Our assembly cells pick small metal and plastic parts with bought-in grippers whose delivery has become unreliable. We want our own two-jaw pneumatic parallel gripper, and it must take our existing mounts, fingers and switches.

1. Volume: 3,000 a year.
2. Both jaws move together about a fixed centre, 7.5 mm each. We grip parts from outside and from inside.
3. Force at each jaw's finger dowel, at 6 bar: 185 N opening, 170 N closing.
4. Payload: 1.7 kg held by friction alone, at a friction coefficient of 0.2 and a safety factor of four.
5. Each jaw withstands 240 N along the gripper's long axis, and 11 N m about each of the three axes at its guide.
6. A stroke takes less than 60 ms. Jaws return to within 0.05 mm.
7. Without fingers, fittings and switches: at most 90 mm wide with the jaws open, 45 mm thick, 135 mm tall and 800 g.
8. Mounting: two M6 threads 29 mm apart, 17.5 mm above the base, usable from either broad face; two more in the base, 34 mm apart. All have seats for 9 mm centring sleeves, H8, 2.1 mm deep.
9. Fingers: two M5 threads 16.4 mm apart on each jaw, with a 4 mm H8 dowel hole midway.
10. Air: filtered, not oiled, 2 to 8 bar, from a 5/2 valve. Two G1/8 ports on one narrow side.
11. Our 24 V proximity switches for T-slots (5 mm mouth, 6.5 mm inside) must detect both end positions.
12. Dry indoor cells with little dust. No regreasing.

We have milling, turning, grinding and assembly in house. Regular suppliers cover castings, forgings, sheet metal, pressings, plastics, extrusions, powder metal, heat treatment and coatings.

---

**From air pressure to finger force**

The closing force decides the drive. It must reach 170 N per jaw at 6 bar, on the side of the piston that loses area to the rod. The payload asks for the same: 2 × 170 N × 0.2 / 4 = 17 N, or 1.7 kg.

I compare three drives. Two pistons lying along the jaw travel need about 23 mm of bore each: 185 N, plus guide friction and 20 N of seal drag, is about 250 N at 0.6 MPa. Side by side they are 46 mm before any wall, and the limit is 45 mm. Stacked they fit, but they need two sets of seals and a pinion to centre the jaws. One upright piston with a wedge centres the jaws by itself, but its long sliding faces cost force. One upright piston with two bell cranks also centres them, and turns on small pins.

I take a 26 mm bore and an 8 mm rod. The piston pushes with 531 mm² × 0.6 MPa = 319 N and pulls with about 288 N. The cranks have arms of 17.5 and 9 mm, a ratio of 1.94. After 20 N of seal drag, each jaw is driven with (319 − 20) / 2 × 1.94 = 290 N opening and 260 N closing. The finger dowel sits 28 mm above the crank's tip and the jaw's foot bears over about 23 mm, so at a friction coefficient of 0.1 the guide takes about a fifth. The cranks take a little under a tenth, and about 13 per cent at the very end of a stroke. I estimate 212 N opening and 191 N closing, and about 11 N less at that end. A 25 mm bore pulls with only 265 N and would leave 180 × (265 − 20) / (288 − 20) = 165 N there while closing, 5 N too little.

A wedge of the same ratio slopes at 27 degrees. With the same friction it would leave about 164 N closing, so it loses. A 20 mm bore would need a ratio near 3.8 for the same force, and a 17.5 mm arm would then swing some 56 degrees to each side. With 26 mm it swings 25 degrees.

The piston travels 15.0 mm and each jaw 15.0 × 9 / 17.5 = 7.71 mm. Play at the crank tips and pin takes about 0.15 mm of that; a piston travel of 14.8 mm would leave 7.46 mm, 0.04 mm too little. Both crank tips are round and work between flat faces, so the ratio stays the same over the whole stroke.

**A head that guides the jaws and closes the cylinder**

The body is cylinder, manifold and mount in one. Its chamber floor lies 21 mm above the base, which leaves 1.3 mm of metal to the cross mounting holes. The bore opens upward, and an acetal plug closes it and guides the rod. A separate guide head sits on top and traps the plug.

Screws could hold the head, but the cranks need two pivot pins anyway. I run these 5 mm dowels through two tongues of the body and through the head. At 8 bar the air lifts the plug with 566 mm² × 0.8 MPa = 453 N, and two jaws can add 480 N. Over four pin sections of 19.6 mm² that is 12 MPa. The price is that head and body are reamed together and stay a pair.

A steel head would wear well, but this shape weighs about 93 g in aluminium and 270 g in steel, which brings the gripper to about 900 g. I use hard-anodised 6061-T6.

The jaws run in one T-groove, 18 mm wide and 7 mm high, under lips 4 mm thick. A foot 24.7 mm long stays fully inside the head; at full opening its end is 0.14 mm short of the head's end. When 11 N m rolls a jaw, one lip carries about 11,000 / 13 = 850 N, and bends at its root with about 35 MPa. The jaw's neck, 8.6 by 21.9 mm, sees 41 MPa. Running play is 0.03 mm, with jaws graded to the gauged groove.

**One jaw blocked**

If one jaw meets an obstacle, the whole thrust goes through one crank. At 8 bar that is 425 N at the long arm and 826 N at the short one. The short arm is narrowest, 3.5 by 7 mm, 3.2 mm below the tip's centre: 826 × 3.2 × 6 / (7 × 3.5²) gives about 185 MPa. On the closing stroke the rod's 5.5 mm neck is pulled off centre by 385 N at 6.2 mm, which makes 146 MPa of bending and 16 MPa of tension. The rod's stress is modest, as 420 stainless yields at about 345 MPa even when soft. The crank is sintered steel: its grade and hardening must be fixed, and its fatigue strength checked against the 185 MPa, before release.

**Making the pieces at 3,000 a year**

The undercut switch grooves and the T-groove suit extrusion, so body and head are sawn from their own profiles and milled. The bore is honed, hard anodised and polished. The jaws have steps on every side and must be hard: investment-cast 420 stainless, milled, hardened to 52 HRC, with foot and drive slot ground. The cranks are flat profiles of even thickness, 6,000 a year, which suits pressed and sintered steel with a ground bore. Rod, piston, plug and throttles are turned, in 420 stainless, aluminium, acetal and brass.

The cap is moulded in PA6 and snaps under ledges on the head. Each jaw post overhangs its heel and rides out over the cap's end with 0.5 mm to spare, so the cap can end about 6 mm inside the open posts.

I buy the dowels, a split PTFE guide ring, three nitrile O-rings, a ring magnet with its circlip, and two balls that close drillings. The two check valves for the hoses, also bought, aren't in the model yet.

**Air ways, speed and switches**

The ports sit 10 and 26 mm above the base. The lower one feeds the chamber through its floor and opens the jaws. The upper one feeds a riser and a cross drilling that enters above the piston seal. A round-ended relief keeps the seal off that drilling's edge.

Nothing cushions the ends, so I limit the speed with a 1.3 mm throttle pressed into each port's floor. Choked air leaves at about 199 m/s, counted at chamber density: 199 × 1.33 mm² × 0.75 / 531 mm² = 0.37 m/s while closing, and 0.41 m/s while opening. The travel alone takes about 40 ms at 0.37 m/s; with filling I expect 45 to 54 ms.

The gripper carries no wiring. Each narrow face has a switch groove open at the base, where the cable leaves, and the magnet on the piston is read from there. Each hose is to reach its port through a check valve.

**Assembly and service**

Balls and throttles are pressed into the body first. Plug, rod, piston and seals form a greased cartridge that goes in from the top. The cranks hook into the rod's groove and lie in two saddles. The head comes down with both jaws already in it, and the pins lift the cranks 0.25 mm clear of the saddles. The cap snaps on last, over the closed jaws. For service, a blade in the switch groove frees the cap and the pins push out.

**Check against the brief**

- Volume: the processes suit 3,000 a year; tooling is not costed.
- Travel: not shown yet. 15.0 × 9 / 17.5 − 0.15 = 7.56 mm is 0.06 mm more than needed, but the play is an estimate and the tolerances of body, plug and piston are still to be added up. The travel is to be measured. The shared rod centres the jaws.
- Force: likely, but not proven. Where each is weakest I calculate 191 − 11 = 180 N closing with the jaws almost shut, against 170 N, and 212 − 11 = 201 N opening with them almost fully open, against 185 N. Both are to be tested, as the friction is assumed.
- Payload: follows from the closing force, so it is as uncertain at that same end, 2 × 180 N × 0.2 / 4 = 18 N against 16.7 N, and to be tested with it.
- Static loads: the upward pull and the roll are met by calculation, with 41 MPa in the jaw's neck and about 35 MPa in the lips, where 6061-T6 yields at about 275 MPa and 420 stainless higher. The pull puts only 120 N on each lip. The moments about the other two axes are to be tested.
- Stroke time and repeatability: to be tested, with the check valves in the hoses, since they slow the stroke.
- Envelope: met, 80.8 mm wide with the jaws open, 38.1 mm thick, 121 mm tall, against 90, 45 and 135 mm.
- Mass: met, 725 g against 800 g.
- Mounting, fingers and ports: met, with M6 at 29 and 34 mm under 9 mm seats 2.1 mm deep, M5 at 16.4 mm about a 4 mm hole, and two G1/8 on one narrow side.
- Air: met at 2 bar, where the weaker side still gives 96 N against 20 N of seal drag. At 8 bar the pins and rod are checked; the cranks' steel is open.
- Switches: the grooves fit. I estimate 4.4 mT at them; switching is to be tested.
- Dry cells, no regreasing: greased for life with lithium grease and PTFE; life is to be tested.

Without air the grip is lost, and up to 1.7 kg can fall on someone. Each gripper therefore needs two pilot-operated check valves, one for each hose, close to its port and piloted from the other hose. They are still to be chosen and modelled. They must hold the air in, and a hand vent on each must let it out for service. The instructions must call for a 5/2 valve that keeps its position when the current fails. How long the seals then hold has to be tested.

I accept one weak spot: the cap has no wipers, so heavy dust would get in. Empty strokes end hard on the chamber floor or the plug, and heavy fingers make that worse. This stays open: the buyer has to tell me the fingers' weight, and the blows must be tested with it.

These open points hold up the release:
- keeping hold of the part when the air fails, until the check valves are chosen and the holding time is tested
- the cranks' steel, the hard stroke ends, and the travel, force, payload, untested moments, stroke time, repeatability, switching and life

design.py (build123d, millimetres) builds the pieces and their assembly, and ends with product, the parts list, where each made piece names the folder of its shop programs. Its other words: bodies: what moves as one, the first standing still; joins: how the copies of a body hold; joints: a tree, each at 0 in the pose drawn; flexible: thin and springy; stops: copies that meet at the end of a range; loops: pins that close a linkage; order: each copy with the way it comes from, and how far; show: about six seconds of the product at work; stands: false if it is held, hung or bolted down; mounted: what a wall, door or bench holds; along: threaded on before the wire is fixed; yearly: how many are made in a year; spec: the ratings, loads, sizes and flows of such a product; turn: leaves its place by turning; drives: what moves each axis; tools: tool points with their payload.

FILE: design.py
"""Pneumatic two-jaw parallel gripper with a 26 mm piston, drawn closed.

The piston's rod rocks two bell cranks, which slide the jaws apart in the T-groove of the guide head.
Two dowels carry the levers and lock the head to the body; head and body are reamed together for them and stay a pair.
"""
from math import asin, cos, degrees, pi, radians, tan

from build123d import *


# ---- Shop sizes
DRILL_POINT = 140
LEAD_IN = 0.3
SEAL_LEAD_IN, SEAL_LEAD_ANGLE = 0.5, 30
PIN_PRESS, BALL_PRESS, THROTTLE_PRESS = 0.01, 0.03, 0.03  # undersize of the holes; the m6 pins are 0.002 to 0.022 tight, and push out again for service
PLAY = 0.05  # running fits; it comes off the inner piece
ANODISE = 0.03  # hard coat of body and head; half of it grows outward
M5, M5_CORE, M5_PITCH = 5, 4.2, 0.8
M6, M6_CORE = 6, 5

# ---- Body
BODY_X, BODY_Y, BODY_Z, BODY_R, BASE_CHAMFER = 68.2, 37, 59, 0.6, 0.3
GROOVE_MOUTH, GROOVE_LIP, GROOVE_R = 5, 1.2, 0.4  # T-groove for proximity switches of slot type 8
GROOVE_WIDTH, GROOVE_DEPTH = 6.5, 5.2  # its inside, and its twin in the left face
SLEEVE_D, SLEEVE_DEPTH, SLEEVE_LEAD = 9, 2.1, 0.15  # seat for a 9 mm centring sleeve, H8; it stays free of the hard coat
MOUNT_PITCH, MOUNT_Z, MOUNT_THREAD = 29, 17.5, 13
BASE_PITCH, BASE_THREAD, BASE_DRILL = 34, 11, 13  # mounting holes in the base
PORT_D, PORT_CORE, PORT_PITCH, PORT_MOUTH = 9.728, 8.8, 0.907, 10  # G1/8, ISO 228
PORT_Y, OPEN_PORT_Z, CLOSE_PORT_Z = 9.3, 10, 26
PORT_THREAD, PORT_DRILL, THROTTLE_SEAT = 8, 10, 3.5  # a throttle is pressed into each port's flat floor
FEED_D, FEED_END_X = 4.2, 4.5  # behind the throttles: from the opening port to under the chamber, from the closing port to the riser
INLET_D, INLET_X, INLET_Y, INLET_END_Z = 7, 3.5, 7.5, 9  # up through the chamber floor
RISER_D, RISER_X, RISER_Y = 5.2, 17.5, 9  # up from behind the closing port's throttle
RISER_BALL, RISER_SEAT = 5.5, 3.9
CROSS_Z, CROSS_BALL = 44, 3  # drilling from the riser to the rod side, closed by a ball
CROSS_D, CROSS_END_X, CROSS_SEAT = 2.8, 7.4, 5
FLUTE_D, FLUTE_DEPTH, FLUTE_ANGLE = 16, 0.7, 45  # round-ended relief in the bore that keeps the seal off the cross drilling's edge
BORE_D, BORE_FLOOR = 26, 21
SEAT_D, SEAT_DEPTH, SCALLOP_D = 28, 7.95, 29.4  # seat of the chamber plug, deeper than the plug is high
TONGUE_X, TONGUE_GAP, TONGUE_TOP, TONGUE_CORNER, TONGUE_LEAD = 56, 24, 75, 2.5, 0.5
SADDLE_X, SADDLE_LIP, SADDLE_DROP = 7.6, 0.9, 0.25  # a lever lies in its saddle until its pin lifts it clear

# ---- Throttles
THROTTLE_D, THROTTLE_OD, THROTTLE_SHANK = 1.3, 4.5, 3  # the orifice holds the piston to 0.4 m/s
COLLAR_D, COLLAR_H = 7, 1  # stops on the port's floor, below the reach of a fitting

# ---- Levers and their pins
PIVOT_X, PIVOT_Z, PIN_D, PIN_LENGTH = 22, 70, 5, 32
LEVER_IN, LEVER_OUT, LEVER_T, LEVER_HUB, LEVER_BORE = 17.5, 9, 7, 10, 5.03
IN_TIP, IN_NOSE, IN_NECK = 5, 1.4, (1.4, 0.8)  # round tip, its length past the centre, the arm's lower and upper flank there
IN_ROOT = (1.7, 4.9)  # the same flanks at the pivot
OUT_TIP, OUT_NOSE = 6, 1.7
TIP_PLAY, NECK_R, NOSE_R = 0.08, 1.8, 0.5

# ---- Piston, rod and chamber plug
PISTON_D, PISTON_H, PISTON_CHAMFER = 25.6, 15.2, 0.3
BOSS_D, BOSS_H = 12, 0.5  # lands on the chamber floor
PISTON_GROOVE_D, PISTON_GROOVE_Z, PISTON_GROOVE_W = 22.5, 1.6, 2.65
RING_GROOVE_D, RING_GROOVE_Z, RING_T, RING_H, RING_GAP = 22.9, 5.25, 1.5, 2.5, 1.5  # split guide ring, in a groove as wide as the seal's
HUB_D, HUB_PLAY = 15, 0.1  # the hub lands on the plug
PILOT_DEPTH, PISTON_THREAD, PISTON_DRILL = 2.5, 12.6, 13.8  # the rod's shoulder seats on the pilot's floor; the hole is blind
MAGNET_OD, MAGNET_ID, MAGNET_H, MAGNET_Z, MAGNET_PLAY = 24, 15, 4, 8.9, 0.1
CLIP_T, CLIP_GROOVE_D, CLIP_GROOVE_W = 1, 14.3, 1.1  # DIN 471 for a 15 mm shaft
CLIP_BACK, CLIP_LUG, CLIP_EYE, CLIP_GAP = 2.2, 3.6, 1.7, 2
STUD_LENGTH, STUD_CHAMFER, RELIEF_D, RELIEF_W, RELIEF_R = 8.8, 0.6, 3.9, 1.6, 0.5  # M5, into the piston
ROD_D, ROD_LEAD_IN, ROD_LEAD_ANGLE = 8, 0.45, 20  # the rod seal comes on over this cone, from the stud's end
SPOOL_D, SPOOL_NECK, SPOOL_ROOT_R = 14, 5.5, 1  # the rod's head, with a groove for the levers and two flats
SPOOL_RIM, SPOOL_CONE, SPOOL_CHAMFER = 1.5, 1.4, 1.5
PLUG_D, PLUG_H, PLUG_GROOVE_D, PLUG_GROOVE_Z, PLUG_GROOVE_W = 27.9, 7.8, 24.8, 2.3, 2.65
DISH_D, DISH_DEPTH = 15, 2.2  # room for the rod's head
GLAND_D, GLAND_Z, GLAND_W = 11, 2.1, 2.15
PISTON_SEAL, PLUG_SEAL, ROD_SEAL = (22, 2), (24.5, 2), (7.65, 1.78)  # O-rings, bore and cord

# ---- Guide head
HEAD_X, HEAD_Y, HEAD_TOP, HEAD_CHAMFER, HEAD_LEAD = 66.1, 34.4, 87, 0.8, 0.6
HEAD_FOOT_X, LEDGE_Z = 64, 68.2  # the cap snaps under the ledges
RECESS_X, RECESS_TOP, RECESS_R, RECESS_PLAY = 56.3, 75.2, 3.2, 0.1  # the tongues locate the head in these both ways
GUIDE_FLOOR, GUIDE_W, GUIDE_H, GUIDE_MOUTH = 76, 18, 7, 9  # T-groove
GUIDE_PLAY = 0.03  # after anodising; the jaws are graded in steps of 0.01 to suit the gauged groove
LEVER_SLOT_X, LEVER_SLOT_Y, ROD_WAY_D, ROD_WAY_TOP = 59, 7.6, 9, 73
NOTCH_X, NOTCH_W, NOTCH_DEPTH = 26, 8, 1  # in the groove's floor, from the centre of its round end outward; the open lever's short arm swings into it

# ---- Jaws
JAW_X, JAW_Y, JAW_TOP, JAW_GAP, JAW_CHAMFER = 22, 15, 121, 21.4, 0.4
JAW_HOLE_Z, JAW_HOLE_PITCH, DOWEL_D = 106.3, 8.2, 4  # finger face: two M5 and a 4 H8 dowel hole
HEEL_X, OVERHANG_Z, HEEL_R = 14, 91.5, 1  # the post overhangs its heel and rides out over the cap
RAMP_X, RAMP_Z = 0.9, 1.2  # under the overhang; it eases the cap's barbs out as the cap comes off
SHELF_Z, SHELF_R = 89.1, 2
TOE_X, FOOT_END_X, NECK_Y, NECK_TOP, NECK_SETBACK = 10.2, 14.5, 8.6, 87.3, 1.4
FOOT_R, FOOT_CHAMFER, FOOT_LEAD = 1, 0.4, 0.5  # the foot's ends are rounded to ride on the grease; its long edges clear the groove's corners
DRIVE_DEPTH, DRIVE_R, DRIVE_LEAD = 5.4, 0.5, 0.5  # slot across the sole for the lever's short arm, filled with grease
TOE_WAY_END, TOE_WAY_DEPTH = 1.4, 4.2  # between the toe's runners, for the rod's head and the lever's long arm

# ---- Cap
CAP_X, CAP_Y, CAP_TOP, CAP_DRAFT, CAP_R = 68.8, 37.5, 91, 0.5, 0.5  # at its top
CAP_WALL, CAP_END_WALL, CAP_CORNER_R = 1.35, 1.1, 0.9
CAP_INSIDE_R, CAP_CEILING_R = 0.35, 0.3
WINDOW_IN, WINDOW_Y = 8.5, 16
DIMPLE_D, DIMPLE_DEPTH, GATE_D = 10.5, 0.3, 1.6
BARB_Y = 7.5  # bridges the jaws' holes, and passes between the head's lips
BARB_TOP, BARB_LAND, BARB_RAMP, BARB_TAPER = 68, 0.6, 4, 3  # a blade in the sensor groove prises a barb free
BARB_CATCH = 0.8  # under the ledge; it outlasts the swelling of polyamide
RIB_PITCH, RIB_W, RIB_Z = 44, 0.8, 76  # ribs that centre the cap on the head

# ---- What follows from these
CAP_H = CAP_TOP - BODY_Z
CAP_FLARE = 2 * CAP_H * tan(radians(CAP_DRAFT))
WINDOW_OUT = CAP_X / 2 - CAP_END_WALL
BARB_TIP = HEAD_X / 2 - BARB_CATCH
SEAT_Z, PLUG_Z = BODY_Z - SEAT_DEPTH, BODY_Z - PLUG_H  # the air holds the plug up against the head
FLUTE_OFFSET = BORE_D / 2 + FLUTE_DEPTH - FLUTE_D / 2
CRADLE_Z = PIVOT_Z - LEVER_HUB / 2 - SADDLE_DROP
SADDLE_TOP = CRADLE_Z + SADDLE_LIP
PISTON_STROKE = PLUG_Z - BORE_FLOOR - PISTON_H
JAW_STROKE = PISTON_STROKE * LEVER_OUT / LEVER_IN
SWING = degrees(asin(PISTON_STROKE / 2 / LEVER_IN))  # to each side of square
IN_TIP_X, IN_TIP_Z = PIVOT_X - LEVER_IN * cos(radians(SWING)), PIVOT_Z - PISTON_STROKE / 2
OUT_TIP_X, OUT_TIP_Z = PIVOT_X - JAW_STROKE / 2, PIVOT_Z + LEVER_OUT * cos(radians(SWING))
CLIP_Z = MAGNET_Z + MAGNET_H + MAGNET_PLAY
ROD_Z = BORE_FLOOR + PISTON_H - PILOT_DEPTH - STUD_LENGTH
SHANK_D, ROD_LEAD_LENGTH = ROD_D - PLAY, ROD_LEAD_IN / tan(radians(ROD_LEAD_ANGLE))
SPOOL_LOW, SPOOL_HIGH = IN_TIP_Z - ROD_Z - IN_TIP / 2, IN_TIP_Z - ROD_Z + IN_TIP / 2  # the groove's two faces
SHANK_TOP, ROD_LENGTH = SPOOL_LOW - SPOOL_RIM - SPOOL_CONE, SPOOL_HIGH + SPOOL_RIM + SPOOL_CHAMFER
DRIVE_X = OUT_TIP_X - JAW_GAP / 2
FOOT_Y, FOOT_H = GUIDE_W - GUIDE_PLAY - ANODISE, GUIDE_H - GUIDE_PLAY - ANODISE
SOLE_Z = GUIDE_FLOOR + (GUIDE_H - FOOT_H) / 2
SEAL_LEAD_DEPTH = SEAL_LEAD_IN / tan(radians(SEAL_LEAD_ANGLE))
SIDES = (1, -1)
ON_FLOOR = (Align.CENTER, Align.CENTER, Align.MIN)


def point_length(d):
    """Height of a drill's cone."""
    return d / 2 / tan(radians(DRILL_POINT / 2))


def stepped_hole(*steps, pointed=False):
    """The room of a hole that runs down from z = 0, through its (diameter, depth) corners."""
    d, depth = steps[-1]
    with BuildPart() as room:
        with BuildSketch(Plane.XZ):
            with BuildLine():
                Polyline((0, 0), *[(a / 2, -b) for a, b in steps], (0, -depth - pointed * point_length(d)), close=True)
            make_face()
        revolve(axis=Axis.Z)
    return room.part


def mouth(d, lead=LEAD_IN, depth=0):
    """The two corners of a hole's lead-in."""
    return (d + 2 * lead, depth), (d, depth + lead)


def mounting_hole(thread, drilled, pointed=False):
    """M6 under the seat of a centring sleeve."""
    return stepped_hole(*mouth(SLEEVE_D, SLEEVE_LEAD), (SLEEVE_D, SLEEVE_DEPTH), *mouth(M6, depth=SLEEVE_DEPTH), (M6, thread),
                        (M6_CORE, thread), (M6_CORE, drilled), pointed=pointed)


def body_section():
    """The extrusion, with a sensor groove in each narrow face."""
    with BuildSketch() as section:
        RectangleRounded(BODY_X, BODY_Y, BODY_R)
        with PolarLocations(BODY_X / 2, 2):
            Rectangle(GROOVE_DEPTH, GROOVE_MOUTH, align=(Align.MAX, Align.CENTER), mode=Mode.SUBTRACT)
        with PolarLocations(BODY_X / 2 - GROOVE_LIP, 2):
            Rectangle(GROOVE_DEPTH - GROOVE_LIP, GROOVE_WIDTH, align=(Align.MAX, Align.CENTER), mode=Mode.SUBTRACT)
        corners = [v for v in section.vertices() if abs(v.Y) < GROOVE_WIDTH]
        fillet([v for v in corners if abs(v.X) > BODY_X / 2 - GROOVE_R or abs(v.X) < BODY_X / 2 - 2 * GROOVE_LIP], GROOVE_R)
    return section.sketch


def air_port(end_x):
    """G1/8 with the seat of a throttle in its floor."""
    seat, seat_end = THROTTLE_OD - THROTTLE_PRESS, PORT_DRILL + THROTTLE_SEAT
    return stepped_hole(*mouth(PORT_D, (PORT_MOUTH - PORT_D) / 2), (PORT_D, PORT_THREAD), (PORT_CORE, PORT_THREAD), (PORT_CORE, PORT_DRILL),
                        *mouth(seat, depth=PORT_DRILL), (seat, seat_end), (FEED_D, seat_end), (FEED_D, BODY_X / 2 - end_x), pointed=True)


def make_body():
    """Origin: middle of the base."""
    section = body_section()
    cylinder = stepped_hole((SEAT_D + 2 * SEAL_LEAD_IN, 0), (SEAT_D, SEAL_LEAD_DEPTH), (SEAT_D, SEAT_DEPTH),
                            (BORE_D + 2 * SEAL_LEAD_IN, SEAT_DEPTH), (BORE_D, SEAT_DEPTH + SEAL_LEAD_DEPTH), (BORE_D, BODY_Z - BORE_FLOOR))
    opening_port, closing_port = air_port(FEED_END_X), air_port(RISER_X)
    inlet = stepped_hole((INLET_D, 0), (INLET_D, BORE_FLOOR - INLET_END_Z), pointed=True)
    riser = stepped_hole((RISER_BALL - BALL_PRESS, 0), (RISER_BALL - BALL_PRESS, RISER_SEAT), (RISER_D, RISER_SEAT), (RISER_D, BODY_Z - CLOSE_PORT_Z), pointed=True)
    cross = stepped_hole((CROSS_BALL - BALL_PRESS, 0), (CROSS_BALL - BALL_PRESS, CROSS_SEAT), (CROSS_D, CROSS_SEAT), (CROSS_D, BODY_X / 2 - CROSS_END_X), pointed=True)
    face_hole, base_hole = mounting_hole(MOUNT_THREAD, BODY_Y / 2), mounting_hole(BASE_THREAD, BASE_DRILL, pointed=True)
    pin_hole = stepped_hole(*mouth(PIN_D - PIN_PRESS), (PIN_D - PIN_PRESS, HEAD_Y / 2))
    with BuildPart() as body:
        # two tongues that fill the head's recesses, with lead-ins at their ends and between them
        with BuildSketch(Plane.XZ) as tongue:
            with Locations((0, BODY_Z)):
                Rectangle(TONGUE_X, TONGUE_TOP - BODY_Z, align=(Align.CENTER, Align.MIN))
            chamfer(tongue.vertices().group_by(Axis.Y)[-1], TONGUE_CORNER)
        extrude(amount=HEAD_Y / 2, both=True)
        with BuildSketch():
            with GridLocations(0, TONGUE_GAP + HEAD_Y, 1, 2):
                RectangleRounded(TONGUE_X, HEAD_Y, RECESS_R)
        extrude(amount=TONGUE_TOP, mode=Mode.INTERSECT)
        with BuildSketch(Plane.YZ):
            half = [(TONGUE_GAP / 2 - TONGUE_LEAD, TONGUE_TOP - 2 * TONGUE_LEAD), (TONGUE_GAP / 2 + TONGUE_LEAD, TONGUE_TOP)]
            Polygon(*half, *[(-y, z) for y, z in reversed(half)], align=None)
        extrude(amount=TONGUE_X / 2, both=True, mode=Mode.SUBTRACT)
        with Locations((0, 0, BODY_Z)):
            Cylinder(SCALLOP_D / 2, TONGUE_TOP - BODY_Z, align=ON_FLOOR, mode=Mode.SUBTRACT)
        # saddles for the levers' hubs
        with BuildSketch(Plane.XZ):
            with Locations(*[(side * PIVOT_X, BODY_Z) for side in SIDES]):
                Rectangle(SADDLE_X, SADDLE_TOP - BODY_Z, align=(Align.CENTER, Align.MIN))
            with Locations(*[(side * PIVOT_X, PIVOT_Z - SADDLE_DROP) for side in SIDES]):
                Circle(LEVER_HUB / 2, mode=Mode.SUBTRACT)
        extrude(amount=LEVER_T / 2, both=True)
        extrude(section, amount=BODY_Z)
        outer = lambda e: abs(e.center().Y) > BODY_Y / 2 - BODY_R or abs(e.center().X) > BODY_X / 2 - GROOVE_R
        chamfer(body.faces().sort_by(Axis.Z)[0].edges().filter_by(outer), BASE_CHAMFER)
        # cylinder and air ways
        with Locations((0, 0, BODY_Z)):
            add(cylinder, mode=Mode.SUBTRACT)
        with Locations((0, 0, CROSS_Z)):
            with PolarLocations(FLUTE_OFFSET, 1, FLUTE_ANGLE):
                Cylinder(FLUTE_D / 2, SEAT_Z - CROSS_Z, align=ON_FLOOR, mode=Mode.SUBTRACT)
                Sphere(FLUTE_D / 2, arc_size2=0, align=None, mode=Mode.SUBTRACT)
        with Locations((RISER_X, RISER_Y, BODY_Z)):
            add(riser, mode=Mode.SUBTRACT)
        with Locations((INLET_X, INLET_Y, BORE_FLOOR)):
            add(inlet, mode=Mode.SUBTRACT)
        with Locations(Plane.YZ.offset(BODY_X / 2)):
            with Locations((PORT_Y, OPEN_PORT_Z)):
                add(opening_port, mode=Mode.SUBTRACT)
            with Locations((PORT_Y, CLOSE_PORT_Z)):
                add(closing_port, mode=Mode.SUBTRACT)
            with Locations((PORT_Y, CROSS_Z)):
                add(cross, mode=Mode.SUBTRACT)
        # mounting holes and pin holes, alike from front and back
        for side in SIDES:
            with Locations(Plane((0, side * BODY_Y / 2, MOUNT_Z), (1, 0, 0), (0, side, 0))):
                with GridLocations(MOUNT_PITCH, 0, 2, 1):
                    add(face_hole, mode=Mode.SUBTRACT)
            with Locations(Plane((0, side * HEAD_Y / 2, PIVOT_Z), (1, 0, 0), (0, side, 0))):
                with GridLocations(2 * PIVOT_X, 0, 2, 1):
                    add(pin_hole, mode=Mode.SUBTRACT)
        with Locations(Plane((0, 0, 0), (1, 0, 0), (0, 0, -1))):
            with GridLocations(BASE_PITCH, 0, 2, 1):
                add(base_hole, mode=Mode.SUBTRACT)
    return body.part


def make_throttle():
    """Origin: the collar's face that stops on the port's floor; the shank points to -z."""
    with BuildPart() as throttle:
        Cylinder(COLLAR_D / 2, COLLAR_H, align=ON_FLOOR)
        with Locations((0, 0, -THROTTLE_SHANK)):
            Cylinder(THROTTLE_OD / 2, THROTTLE_SHANK, align=ON_FLOOR)
        chamfer(throttle.faces().sort_by(Axis.Z)[0].edges(), LEAD_IN)
        Hole(THROTTLE_D / 2)
    return throttle.part


def head_section(stock=0):
    """The extrusion's outline in (y, z) above the body's top face; stock stays on all that is milled later."""
    top, floor = HEAD_TOP - BODY_Z, GUIDE_FLOOR - BODY_Z
    half = [(HEAD_Y / 2, -stock), (HEAD_Y / 2, top - HEAD_CHAMFER), (HEAD_Y / 2 - HEAD_CHAMFER - stock, top + stock), (GUIDE_MOUTH / 2 - stock, top + stock),
            (GUIDE_MOUTH / 2 - stock, floor + GUIDE_H - stock), (GUIDE_W / 2 - stock, floor + GUIDE_H - stock), (GUIDE_W / 2 - stock, floor + stock)]
    return half + [(-y, z) for y, z in reversed(half)]


def make_guide_head(lead_in=HEAD_LEAD):
    """Origin: middle of the underside, which lies on the body."""
    cheek = (TONGUE_GAP - RECESS_PLAY) / 2
    pin_hole = stepped_hole(*mouth(PIN_D - PIN_PRESS), (PIN_D - PIN_PRESS, cheek))
    rod_way = stepped_hole((ROD_WAY_D, 0), (ROD_WAY_D, ROD_WAY_TOP - BODY_Z), pointed=True)
    with BuildPart() as head:
        with BuildSketch(Plane.YZ):
            Polygon(*head_section(), align=None)
        extrude(amount=HEAD_X / 2, both=True)
        # steps under the snap ledges
        with BuildSketch():
            Rectangle(HEAD_X, HEAD_Y)
            Rectangle(HEAD_FOOT_X, HEAD_Y, mode=Mode.SUBTRACT)
        extrude(amount=LEDGE_Z - BODY_Z, mode=Mode.SUBTRACT)
        # recesses for the tongues
        with BuildSketch():
            with GridLocations(0, 2 * cheek + HEAD_Y, 1, 2):
                RectangleRounded(RECESS_X, HEAD_Y, RECESS_R)
        extrude(amount=RECESS_TOP - BODY_Z, mode=Mode.SUBTRACT)
        # room for the levers, their saddles and the rod
        with BuildSketch():
            RectangleRounded(LEVER_SLOT_X, LEVER_SLOT_Y, RECESS_R)
        extrude(amount=GUIDE_FLOOR - BODY_Z, mode=Mode.SUBTRACT)
        add(rod_way, rotation=(180, 0, 0), mode=Mode.SUBTRACT)
        # notches that keep the slot's round corners off the short arms
        with BuildSketch(Plane.XY.offset(GUIDE_FLOOR - BODY_Z)):
            with PolarLocations(HEAD_X / 2, 2):
                SlotCenterToCenter(HEAD_X - 2 * NOTCH_X, NOTCH_W)
        extrude(amount=-NOTCH_DEPTH, mode=Mode.SUBTRACT)
        if lead_in:
            chamfer(head.faces().sort_by(Axis.Z)[0].edges(), lead_in)
        for side in SIDES:
            with Locations(Plane((0, side * cheek, PIVOT_Z - BODY_Z), (1, 0, 0), (0, side, 0))):
                with GridLocations(2 * PIVOT_X, 0, 2, 1):
                    add(pin_hole, mode=Mode.SUBTRACT)
    return head.part


def jaw_post():
    """All of the jaw above its neck, in the jaw's frame."""
    neck, shelf, overhang, top = (z - SOLE_Z for z in (NECK_TOP, SHELF_Z, OVERHANG_Z, JAW_TOP))
    with BuildPart() as post:
        with BuildSketch(Plane.XZ) as flank:
            Polygon((-TOE_X, neck), (HEEL_X, neck), (HEEL_X, overhang), (JAW_X - RAMP_X, overhang), (JAW_X, overhang + RAMP_Z),
                    (JAW_X, top), (0, top), (0, shelf), (-TOE_X, shelf), align=None)
            fillet(flank.vertices().sort_by_distance((0, shelf, 0))[0], SHELF_R)
            fillet(flank.vertices().sort_by_distance((HEEL_X, overhang, 0))[0], HEEL_R)
        extrude(amount=JAW_Y / 2, both=True)
        flanks = post.faces().filter_by(Axis.Y).edges().filter_by(lambda e: e.center().Z > neck + JAW_CHAMFER)
        chamfer(flanks + post.faces().sort_by(Axis.Z)[-1].edges().filter_by(Axis.Y), JAW_CHAMFER)
    return post.part


def toe_way_room():
    """The room between the runners of the jaw's toe."""
    with BuildPart() as room:
        with BuildSketch():
            with Locations((TOE_WAY_END, 0)):
                RectangleRounded(2 * TOE_X, LEVER_SLOT_Y, RECESS_R, align=(Align.MAX, Align.CENTER))
        extrude(amount=TOE_WAY_DEPTH)
        fillet(room.faces().sort_by(Axis.Z)[-1].edges(), DRIVE_R)
    return room.part


def make_jaw():
    """Origin: on the sole, under the gripping face."""
    post, length, middle = jaw_post(), TOE_X + FOOT_END_X, (FOOT_END_X - TOE_X) / 2
    through = lambda d: stepped_hole(*mouth(d), (d, JAW_X - LEAD_IN), (d + 2 * LEAD_IN, JAW_X))
    thread, dowel_hole = through(M5), through(DOWEL_D)
    toe_way = toe_way_room()
    with BuildPart() as jaw:
        # the foot that runs in the T-groove, with no sharp edge
        with BuildSketch(Plane.XZ):
            with Locations((middle, FOOT_H / 2)):
                RectangleRounded(length, FOOT_H, FOOT_R)
        extrude(amount=FOOT_Y / 2, both=True)
        with BuildSketch(Plane.YZ) as section:
            Rectangle(FOOT_Y, FOOT_H, align=(Align.CENTER, Align.MIN))
            chamfer(section.vertices(), FOOT_CHAMFER)
        extrude(amount=JAW_X, both=True, mode=Mode.INTERSECT)
        with BuildSketch() as plan:
            with Locations((middle, 0)):
                Rectangle(length, FOOT_Y)
            chamfer(plan.vertices(), FOOT_LEAD)
        extrude(amount=FOOT_H, mode=Mode.INTERSECT)
        with Locations((middle, 0, FOOT_H)):
            Box(length - 2 * NECK_SETBACK, NECK_Y, NECK_TOP - SOLE_Z - FOOT_H, align=ON_FLOOR)
        add(post)
        # drive slot, open at both ends
        with BuildSketch(Plane.XZ) as slot:
            half = [(OUT_TIP / 2 + DRIVE_LEAD, 0), (OUT_TIP / 2, DRIVE_LEAD), (OUT_TIP / 2, DRIVE_DEPTH)]
            Polygon(*[(DRIVE_X + x, z) for x, z in half], *[(DRIVE_X - x, z) for x, z in reversed(half)], align=None)
            fillet(slot.vertices().group_by(Axis.Y)[-1], DRIVE_R)
        extrude(amount=GUIDE_W, both=True, mode=Mode.SUBTRACT)
        add(toe_way, mode=Mode.SUBTRACT)
        with Locations(Plane((JAW_X, 0, JAW_HOLE_Z - SOLE_Z), (0, 1, 0), (1, 0, 0))):
            add(dowel_hole, mode=Mode.SUBTRACT)
            with GridLocations(0, 2 * JAW_HOLE_PITCH, 1, 2):
                add(thread, mode=Mode.SUBTRACT)
    return jaw.part


def lever_outline():
    """Pivot at the origin, the rod's arm along -x, the jaw's arm along +y. Both tips are round, with a flat nose."""
    with BuildSketch() as outline:
        Circle(LEVER_HUB / 2)
        Polygon((-LEVER_IN, -IN_NECK[0]), (0, -IN_ROOT[0]), (0, IN_ROOT[1]), (-LEVER_IN, IN_NECK[1]), align=None)
        Rectangle(OUT_TIP / 2, LEVER_OUT, align=(Align.CENTER, Align.MIN))
        with Locations((-LEVER_IN, 0)):
            Circle((IN_TIP - TIP_PLAY) / 2)
        with Locations((0, LEVER_OUT)):
            Circle((OUT_TIP - TIP_PLAY) / 2)
        # blend every inside corner
        offset(amount=NECK_R)
        offset(amount=-NECK_R)
        with Locations((-LEVER_IN - IN_NOSE, 0)):
            Rectangle(IN_TIP, IN_TIP, align=(Align.MAX, Align.CENTER), mode=Mode.SUBTRACT)
        with Locations((0, LEVER_OUT + OUT_NOSE)):
            Rectangle(OUT_TIP, OUT_TIP, align=(Align.CENTER, Align.MIN), mode=Mode.SUBTRACT)
        fillet(outline.vertices().group_by(Axis.X)[0] + outline.vertices().group_by(Axis.Y)[-1], NOSE_R)
    return outline.sketch


def make_lever():
    outline = lever_outline()
    with BuildPart() as lever:
        extrude(outline, amount=LEVER_T / 2, both=True)
        Hole(LEVER_BORE / 2)
        chamfer(lever.edges().filter_by(GeomType.CIRCLE).filter_by(lambda e: e.is_closed), LEAD_IN)
    return lever.part


def make_rod():
    """Origin: the end of the stud."""
    stud, shank, spool, neck = M5 / 2, SHANK_D / 2, SPOOL_D / 2, SPOOL_NECK / 2
    with BuildPart() as rod:
        with BuildSketch(Plane.XZ) as profile:
            Polygon((0, 0), (stud - STUD_CHAMFER, 0), (stud, STUD_CHAMFER), (stud, STUD_LENGTH - RELIEF_W), (RELIEF_D / 2, STUD_LENGTH - RELIEF_W),
                    (RELIEF_D / 2, STUD_LENGTH), (shank - ROD_LEAD_IN, STUD_LENGTH), (shank, STUD_LENGTH + ROD_LEAD_LENGTH), (shank, SHANK_TOP),
                    (spool, SHANK_TOP + SPOOL_CONE), (spool, SPOOL_LOW), (neck, SPOOL_LOW), (neck, SPOOL_HIGH), (spool, SPOOL_HIGH),
                    (spool, ROD_LENGTH - SPOOL_CHAMFER), (spool - SPOOL_CHAMFER, ROD_LENGTH), (0, ROD_LENGTH), align=None)
            fillet([v for v in profile.vertices() if v.Y > SHANK_TOP and 0 < v.X < shank], SPOOL_ROOT_R)
            fillet([v for v in profile.vertices() if v.Y > STUD_CHAMFER and 0 < v.X < stud], RELIEF_R)
        revolve(axis=Axis.Z)
        # flats that take a spanner, and run in the head's lever slot
        with Locations((0, 0, SHANK_TOP)):
            with GridLocations(0, LEVER_T + SPOOL_D, 1, 2):
                Box(SPOOL_D, SPOOL_D, ROD_LENGTH, align=ON_FLOOR, mode=Mode.SUBTRACT)
    return rod.part


def make_piston():
    """Origin: the face that lands on the chamber floor."""
    socket = stepped_hole(*mouth(ROD_D), (ROD_D, PILOT_DEPTH), (M5, PILOT_DEPTH), (M5, PISTON_THREAD), (M5_CORE, PISTON_THREAD), (M5_CORE, PISTON_DRILL))
    with BuildPart() as piston:
        with Locations((0, 0, BOSS_H)):
            Cylinder(PISTON_D / 2, MAGNET_Z - BOSS_H, align=ON_FLOOR)
        chamfer(piston.edges().filter_by(GeomType.CIRCLE), PISTON_CHAMFER)
        Cylinder(BOSS_D / 2, BOSS_H, align=ON_FLOOR)
        with Locations((0, 0, MAGNET_Z)):
            Cylinder((HUB_D - HUB_PLAY) / 2, PISTON_H - MAGNET_Z, align=ON_FLOOR)
        chamfer(piston.faces().sort_by(Axis.Z)[-1].edges(), PISTON_CHAMFER)
        for z, d, width in ((PISTON_GROOVE_Z, PISTON_GROOVE_D, PISTON_GROOVE_W), (RING_GROOVE_Z, RING_GROOVE_D, PISTON_GROOVE_W), (CLIP_Z, CLIP_GROOVE_D, CLIP_GROOVE_W)):
            with BuildSketch(Plane.XY.offset(z)):
                Circle(BORE_D / 2)
                Circle(d / 2, mode=Mode.SUBTRACT)
            extrude(amount=width, mode=Mode.SUBTRACT)
        with Locations((0, 0, PISTON_H)):
            add(socket, mode=Mode.SUBTRACT)
    return piston.part


def make_chamber_plug():
    """Origin: the face that stops the piston."""
    bore = stepped_hole((DISH_D, 0), (DISH_D, DISH_DEPTH), *mouth(ROD_D, depth=DISH_DEPTH), (ROD_D, PLUG_H - LEAD_IN), (ROD_D + 2 * LEAD_IN, PLUG_H))
    with BuildPart() as plug:
        Cylinder(PLUG_D / 2, PLUG_H, align=ON_FLOOR)
        chamfer(plug.edges().filter_by(GeomType.CIRCLE), LEAD_IN)
        with BuildSketch(Plane.XY.offset(PLUG_GROOVE_Z)):
            Circle(SEAT_D / 2)
            Circle(PLUG_GROOVE_D / 2, mode=Mode.SUBTRACT)
        extrude(amount=PLUG_GROOVE_W, mode=Mode.SUBTRACT)
        with Locations((0, 0, PLUG_H)):
            add(bore, mode=Mode.SUBTRACT)
        with Locations((0, 0, GLAND_Z)):
            Cylinder(GLAND_D / 2, GLAND_W, align=ON_FLOOR, mode=Mode.SUBTRACT)
    return plug.part


def barb_wedge():
    """The width of the barbs and of the strips above them, tapered for the mould's shut-off."""
    widen = 2 * tan(radians(BARB_TAPER))
    with BuildPart() as wedge:
        with BuildSketch(Plane.YZ):
            Trapezoid(BARB_Y + widen * (CAP_TOP - CAP_WALL - BARB_TOP), CAP_H - CAP_WALL, 90 + BARB_TAPER, align=(Align.CENTER, Align.MIN))
        extrude(amount=CAP_X / 2, both=True)
    return wedge.part


def cap_barbs():
    """A barb on each end wall, moulded through the window above it."""
    wedge, barb, ceiling, in_wall = barb_wedge(), BARB_TOP - BODY_Z, CAP_H - CAP_WALL, WINDOW_OUT + CAP_END_WALL / 2
    with BuildPart() as barbs:
        with BuildSketch(Plane.XZ):
            Polygon((WINDOW_OUT, ceiling), (WINDOW_OUT - (ceiling - barb) * tan(radians(CAP_DRAFT)), barb), (BARB_TIP, barb),
                    (BARB_TIP, barb - BARB_LAND), (in_wall, barb - BARB_LAND - BARB_RAMP), (in_wall, ceiling), align=None)
            mirror(about=Plane.YZ)
        extrude(amount=BARB_Y, both=True)
        add(wedge, mode=Mode.INTERSECT)
    return barbs.part


def cap_room():
    """The inside of the cap, up to its ceiling."""
    flare = 2 * (CAP_H - CAP_WALL) * tan(radians(CAP_DRAFT))
    with BuildPart() as room:
        with BuildSketch():
            RectangleRounded(2 * WINDOW_OUT + flare, CAP_Y - 2 * CAP_WALL + flare, CAP_INSIDE_R + flare / 2)
        extrude(amount=CAP_H - CAP_WALL, taper=CAP_DRAFT)
        fillet(room.faces().sort_by(Axis.Z)[-1].edges(), CAP_CEILING_R)
        with Locations((0, 0, CAP_H - CAP_WALL)):  # the end walls run straight up into the windows
            Box(2 * WINDOW_OUT, WINDOW_Y, CAP_CEILING_R, align=(Align.CENTER, Align.CENTER, Align.MAX))
        # ribs that centre the cap: their crests touch the top of the head's sides
        with BuildSketch(*[Plane.YZ.offset(side * RIB_PITCH / 2) for side in SIDES]):
            crest = lambda z: (HEAD_Y / 2 + (HEAD_TOP - HEAD_CHAMFER - z) * tan(radians(CAP_DRAFT)), z - BODY_Z)
            Polygon(crest(CAP_TOP), crest(RIB_Z), (CAP_Y / 2, RIB_Z - BODY_Z - BARB_RAMP), (CAP_Y / 2, CAP_H), align=None)
            mirror(about=Plane.YZ)
        extrude(amount=RIB_W / 2, both=True, mode=Mode.SUBTRACT)
    return room.part


def make_cap():
    """Origin: middle of the rim, which lies on the body."""
    room, barbs = cap_room(), cap_barbs()
    top, ceiling = Plane.XY.offset(CAP_H), Plane.XY.offset(CAP_H - CAP_WALL)
    with BuildPart() as cap:
        with BuildSketch():
            RectangleRounded(CAP_X + CAP_FLARE, CAP_Y + CAP_FLARE, CAP_CORNER_R)
        extrude(amount=CAP_H, taper=CAP_DRAFT)
        fillet(cap.faces().sort_by(Axis.Z)[-1].edges(), CAP_R)
        add(room, mode=Mode.SUBTRACT)
        with BuildSketch(ceiling):
            with GridLocations(WINDOW_IN + WINDOW_OUT, 0, 2, 1):
                Rectangle(WINDOW_OUT - WINDOW_IN, WINDOW_Y)
        extrude(amount=CAP_WALL, mode=Mode.SUBTRACT)
        add(barbs)
        # dimple round the gate
        with BuildSketch(top):
            Circle(DIMPLE_D / 2)
            Circle(GATE_D / 2, mode=Mode.SUBTRACT)
        extrude(amount=-DIMPLE_DEPTH, mode=Mode.SUBTRACT)
    return cap.part


# ---- Standard parts
def make_dowel(d, length):
    with BuildPart() as dowel:
        Cylinder(d / 2, length, align=ON_FLOOR)
        chamfer(dowel.edges().filter_by(GeomType.CIRCLE), d / 10)
    return dowel.part


def make_o_ring(bore, cord):
    with BuildPart() as ring:
        Torus((bore + cord) / 2, cord / 2)
    return ring.part


def make_guide_ring():
    """As it sits in its groove, with the gap toward -x."""
    with BuildPart() as ring:
        with BuildSketch():
            Circle(RING_GROOVE_D / 2 + RING_T)
            Circle(RING_GROOVE_D / 2, mode=Mode.SUBTRACT)
            Rectangle(BORE_D, RING_GAP, align=(Align.MAX, Align.CENTER), mode=Mode.SUBTRACT)
        extrude(amount=RING_H)
    return ring.part


def make_ring_magnet():
    with BuildPart() as magnet:
        Cylinder(MAGNET_OD / 2, MAGNET_H, align=ON_FLOOR)
        Hole(MAGNET_ID / 2)
        chamfer(magnet.edges().filter_by(GeomType.CIRCLE), LEAD_IN)
    return magnet.part


def make_circlip():
    """As it sits in its groove, with the eyes toward -x."""
    r = CLIP_GROOVE_D / 2
    with BuildPart() as circlip:
        with BuildSketch():
            with Locations((CLIP_BACK / 4, 0)):
                Circle(r + CLIP_BACK * 3 / 4)
            with Locations((-r - CLIP_LUG, 0)):
                RectangleRounded(2 * CLIP_LUG, 2 * CLIP_LUG + CLIP_GAP, CLIP_EYE, align=(Align.MIN, Align.CENTER))
            Circle(r, mode=Mode.SUBTRACT)
            Rectangle(BORE_D, CLIP_GAP, align=(Align.MAX, Align.CENTER), mode=Mode.SUBTRACT)
            with Locations((-r - CLIP_LUG / 2, 0)):
                with GridLocations(0, CLIP_GAP + CLIP_LUG, 1, 2):
                    Circle(CLIP_EYE / 2, mode=Mode.SUBTRACT)
        extrude(amount=CLIP_T)
    return circlip.part


def make_ball(d):
    with BuildPart() as ball:
        Sphere(d / 2)
    return ball.part


if __name__ == "__main__":
    jaw, lever, pivot_pin, throttle = make_jaw(), make_lever(), make_dowel(PIN_D, PIN_LENGTH), make_throttle()
    right_jaw, half_turn = Location((JAW_GAP / 2, 0, SOLE_Z)), Rot(0, 0, 180)
    right_lever = Location((PIVOT_X, 0, PIVOT_Z)) * Rot(0, -SWING, 0) * Rot(90, 0, 0)
    riser_ball_z = BODY_Z - RISER_SEAT + (RISER_BALL ** 2 - RISER_D ** 2) ** 0.5 / 2
    assembly = Compound(children=[
        Location((0, 0, 0)) * make_body(),  # Body-1
        Location((0, 0, BODY_Z)) * make_guide_head(),  # Guide head-1
        Location((0, 0, BODY_Z)) * make_cap(),  # Cap-1
        right_jaw * jaw,  # Jaw-1
        half_turn * right_jaw * jaw,  # Jaw-2
        right_lever * lever,  # Lever-1
        half_turn * right_lever * lever,  # Lever-2
        *[Location((side * PIVOT_X, PIN_LENGTH / 2, PIVOT_Z), (90, 0, 0)) * pivot_pin for side in SIDES],  # Pivot pin
        Location((0, 0, BORE_FLOOR)) * make_piston(),  # Piston-1
        Location((0, 0, ROD_Z)) * make_rod(),  # Rod-1
        Location((0, 0, BORE_FLOOR + MAGNET_Z)) * make_ring_magnet(),  # Ring magnet-1
        Location((0, 0, BORE_FLOOR + CLIP_Z)) * make_circlip(),  # Circlip-1
        Location((0, 0, BORE_FLOOR + RING_GROOVE_Z + (PISTON_GROOVE_W - RING_H) / 2)) * make_guide_ring(),  # Guide ring-1
        Location((0, 0, BORE_FLOOR + PISTON_GROOVE_Z + PISTON_GROOVE_W / 2)) * make_o_ring(*PISTON_SEAL),  # Piston seal-1
        Location((0, 0, PLUG_Z)) * make_chamber_plug(),  # Chamber plug-1
        Location((0, 0, PLUG_Z + PLUG_GROOVE_Z + PLUG_GROOVE_W / 2)) * make_o_ring(*PLUG_SEAL),  # Plug seal-1
        Location((0, 0, PLUG_Z + GLAND_Z + GLAND_W / 2)) * make_o_ring(*ROD_SEAL),  # Rod seal-1
        Location((RISER_X, RISER_Y, riser_ball_z)) * make_ball(RISER_BALL),  # Riser ball-1
        Location((BODY_X / 2 - CROSS_BALL / 2, PORT_Y, CROSS_Z)) * make_ball(CROSS_BALL),  # Cross ball-1
        *[Location((BODY_X / 2 - PORT_DRILL, PORT_Y, z), (0, 90, 0)) * throttle for z in (OPEN_PORT_Z, CLOSE_PORT_Z)],  # Throttle
    ])

WORKING_BAR, HIGHEST_BAR = 6, 8
THRUST_PER_BAR = pi * BORE_D ** 2 / 4 / 10

# No electrics: air at 2 to 8 bar from a 5/2 valve is the only supply. The lower port opens the jaws and the upper one closes them.
# The user's two 24 V proximity switches go into the body's grooves and read the magnet on the piston.
# At 6 bar, after friction in seals, levers and guide, each jaw gives about 212 N opening and 191 N closing at its dowel hole.
# Bore, seals, rod, lever tips, pins and T-groove are greased for life at assembly: lithium grease with PTFE, NLGI 2, free of MoS2.
product = {
    "name": "Pneumatic parallel gripper, 26 mm piston",
    "yearly": 3000,
    "pieces": {
        "Body": {"folder": "body", "material": "aluminium 6061-T6", "finish": "anodised aluminium"},
        "Guide head": {"folder": "guide_head", "material": "aluminium 6061-T6", "finish": "anodised aluminium"},
        "Cap": {"folder": "cap", "material": "PA6", "finish": "#2465b0 plastic"},
        "Jaw": {"folder": "jaw", "material": "stainless steel 420", "finish": "stainless steel"},
        "Lever": {"folder": "lever", "material": "sintered steel", "finish": "steel"},
        "Piston": {"folder": "piston", "material": "aluminium 6061-T6", "finish": "aluminium",
                   "threads": [{"male": False, "d": M5, "pitch": M5_PITCH, "from": [0, 0, PISTON_H - PILOT_DEPTH], "to": [0, 0, PISTON_H - PISTON_THREAD]}]},
        "Rod": {"folder": "rod", "material": "stainless steel 420", "finish": "stainless steel",
                "threads": [{"male": True, "d": M5, "pitch": M5_PITCH, "from": [0, 0, 0], "to": [0, 0, STUD_LENGTH - RELIEF_W]}]},
        "Chamber plug": {"folder": "chamber_plug", "material": "acetal (POM)", "finish": "black plastic"},
        "Throttle": {"folder": "throttle", "material": "brass C360", "finish": "brass"},
        "Pivot pin": {"bought": f"ISO8734 {PIN_D}x{PIN_LENGTH} hardened and ground dowel pin", "material": "bearing steel 100Cr6", "finish": "steel"},
        "Guide ring": {"bought": f"split piston guide ring for a {BORE_D} bore, {RING_H}x{RING_T}, filled PTFE", "material": "PTFE", "finish": "#6b4a32 plastic", "flexible": True},
        "Ring magnet": {"bought": f"NdFeB ring magnet {MAGNET_OD}x{MAGNET_ID}x{MAGNET_H}, N42, axial, nickel plated", "material": "neodymium", "finish": "nickel", "grams": 8},
        "Circlip": {"bought": f"DIN471 {HUB_D}x{CLIP_T} circlip", "material": "stainless spring steel 301", "finish": "stainless steel"},
        "Piston seal": {"bought": "ORING {}x{}".format(*PISTON_SEAL), "material": "rubber NBR"},
        "Plug seal": {"bought": "ORING {}x{}".format(*PLUG_SEAL), "material": "rubber NBR"},
        "Rod seal": {"bought": "ORING {}x{}".format(*ROD_SEAL), "material": "rubber NBR"},
        "Riser ball": {"bought": f"BALL {RISER_BALL}", "material": "stainless steel 420"},
        "Cross ball": {"bought": f"BALL {CROSS_BALL}", "material": "stainless steel 420"},
    },
    "bodies": {
        "housing": ["Body-1"],
        "piston": ["Piston-1", "Rod-1", "Guide ring-1", "Piston seal-1", "Ring magnet-1", "Circlip-1"],
        "right lever": ["Lever-1"],
        "left lever": ["Lever-2"],
        "right jaw": ["Jaw-1"],
        "left jaw": ["Jaw-2"],
    },
    "joins": [
        *[[pin, piece, "press"] for pin in ("Pivot pin-1", "Pivot pin-2") for piece in ("Body-1", "Guide head-1")],
        ["Riser ball-1", "Body-1", "press"],
        ["Cross ball-1", "Body-1", "press"],
        ["Throttle-1", "Body-1", "press"],
        ["Throttle-2", "Body-1", "press"],
        ["Circlip-1", "Piston-1", "snap"],
        ["Guide ring-1", "Piston-1", "snap"],
        ["Cap-1", "Guide head-1", "snap"],
    ],
    "joints": [
        {"name": "piston", "type": "slide", "on": "housing", "moves": "piston", "at": [0, 0, ROD_Z], "axis": [0, 0, 1], "range": [0, PISTON_STROKE]},
        *[{"name": f"{hand} lever", "type": "hinge", "on": "housing", "moves": f"{hand} lever", "at": [side * PIVOT_X, 0, PIVOT_Z],
           "axis": [0, side, 0], "range": [0, 2 * SWING]} for hand, side in zip(("right", "left"), SIDES)],
        *[{"name": f"{hand} jaw", "type": "slide", "on": "housing", "moves": f"{hand} jaw", "at": [side * OUT_TIP_X, 0, GUIDE_FLOOR + GUIDE_H / 2],
           "axis": [side, 0, 0], "range": [0, JAW_STROKE]} for hand, side in zip(("right", "left"), SIDES)],
    ],
    "loops": [
        *[{"between": ["piston", f"{hand} lever"], "type": "slot", "at": [side * IN_TIP_X, 0, IN_TIP_Z], "axis": [0, 1, 0], "along": [1, 0, 0]}
          for hand, side in zip(("right", "left"), SIDES)],
        *[{"between": [f"{hand} jaw", f"{hand} lever"], "type": "slot", "at": [side * OUT_TIP_X, 0, OUT_TIP_Z], "axis": [0, 1, 0], "along": [0, 0, 1]}
          for hand, side in zip(("right", "left"), SIDES)],
    ],
    "stops": [
        {"joint": "piston", "at": 0, "between": ["Piston-1", "Body-1"]},
        {"joint": "piston", "at": PISTON_STROKE, "between": ["Piston-1", "Chamber plug-1"]},
    ],
    "drives": [{"joint": "piston", "by": ["Body-1", "Piston-1"], "rated": round(WORKING_BAR * THRUST_PER_BAR), "peak": round(HIGHEST_BAR * THRUST_PER_BAR), "speed": 300}],
    "tools": [{"on": "Jaw-1", "at": [JAW_GAP / 2, 0, JAW_HOLE_Z], "payload_kg": 1.7}],
    "order": [
        {"put": ["Body-1"]},
        {"put": ["Riser ball-1"], "from": [0, 0, 1], "travel": 25},
        {"put": ["Cross ball-1"], "from": [1, 0, 0], "travel": 10},
        {"put": ["Throttle-1", "Throttle-2"], "from": [1, 0, 0], "travel": 18},  # on a punch whose pilot enters the orifice
        {"group": "sealed plug", "steps": [
            {"put": ["Chamber plug-1"]},
            {"put": ["Plug seal-1"], "from": [0, 0, -1], "travel": 8},
            {"put": ["Rod seal-1"], "from": [0, 0, 1], "travel": 10},
        ]},
        {"group": "piston and magnet", "steps": [
            {"put": ["Piston-1"]},
            {"put": ["Ring magnet-1"], "from": [0, 0, 1], "travel": 12},
            {"put": ["Circlip-1"], "from": [0, 0, 1], "travel": 8},
        ]},
        {"group": "cartridge", "steps": [
            {"put": ["Rod-1"]},
            {"put": ["@sealed plug"], "from": [0, 0, -1], "travel": 38},  # over the stud and the cone, so that the seal meets no edge
            {"put": ["@piston and magnet"], "from": [0, 0, -1], "travel": 15},  # held in a collet: 2 N m on the rod's flats, with threadlocker
            {"put": ["Guide ring-1"], "from": [0, 0, -1], "travel": 12},
            {"put": ["Piston seal-1"], "from": [0, 0, -1], "travel": 8},
        ]},
        {"put": ["@cartridge"], "from": [0, 0, 1], "travel": 58},  # the rod's flats face the tongues
        # each lever's tip goes into the rod's groove and its hub down into the saddle, where it stays
        *[{"put": [lever], "turn": {"at": [side * IN_TIP_X, 0, IN_TIP_Z], "axis": [0, -side, 0], "angle": 4}, "path": [[side * 1.2, 0, 0], [side * 4, 0, 2.2], [0, 0, 20]]}
          for lever, side in zip(("Lever-1", "Lever-2"), SIDES)],
        {"group": "head with jaws", "steps": [
            {"put": ["Guide head-1"]},
            {"put": ["Jaw-1"], "from": [1, 0, 0], "travel": 36},
            {"put": ["Jaw-2"], "from": [-1, 0, 0], "travel": 36},
        ]},
        {"put": ["@head with jaws"], "from": [0, 0, 1], "travel": 26},  # the jaws are pushed toe to toe first; the levers' round tips ease them apart
        {"put": ["Pivot pin-1", "Pivot pin-2"], "from": [0, -1, 0], "travel": 38},  # greased; a stepped punch sets them to depth, and the cap covers both ends
        {"put": ["Cap-1"], "from": [0, 0, 1], "travel": 65},  # its end walls spring out over the closed jaws, then over the head
    ],
    "show": [{"move": {"piston": end}, "seconds": seconds} for seconds in (1.5, 1, 0.5) for end in (PISTON_STROKE, 0)],
    "stands": False,
    "mounted": ["Body-1"],
    "spec": {
        "size": [round(CAP_X + CAP_FLARE, 1), round(CAP_Y + CAP_FLARE, 1), JAW_TOP],
        "grams": 725,
        "mates": [["Body-1", "G1/8"], ["Body-1", "M6"], ["Body-1", f"holes {MOUNT_PITCH}"], ["Jaw-1", "M5"], ["Jaw-2", "M5"]],
        "work": [{"drive": "piston", "by": "fluid", "out": "right jaw", "travel": 7.5, "newtons": 185, "rated": round(WORKING_BAR * THRUST_PER_BAR)}],
        "loads": [
            {"in": "Body-1", "bar": HIGHEST_BAR},
            {"on": "Jaw-1", "newtons": 240, "way": [0, 0, 1], "at": [JAW_GAP / 2, 0, JAW_HOLE_Z]},
            {"on": "Jaw-1", "newtons": 265, "way": [0, 1, 0], "at": [JAW_GAP / 2, 0, JAW_TOP]},  # 11 N m about the guide
            {"on": "Jaw-2", "newtons": 265, "way": [-1, 0, 0], "at": [-JAW_GAP / 2, 0, JAW_TOP]},
        ],
        "flows": [
            {"of": "air", "bar": HIGHEST_BAR, "in": [BODY_X / 2 - 1, PORT_Y, OPEN_PORT_Z], "out": [INLET_X, INLET_Y, BORE_FLOOR], "bore": THROTTLE_D},
            {"of": "air", "bar": HIGHEST_BAR, "in": [BODY_X / 2 - 1, PORT_Y, CLOSE_PORT_Z], "out": [0, PORT_Y, CROSS_Z], "bore": THROTTLE_D},
        ],
    },
}
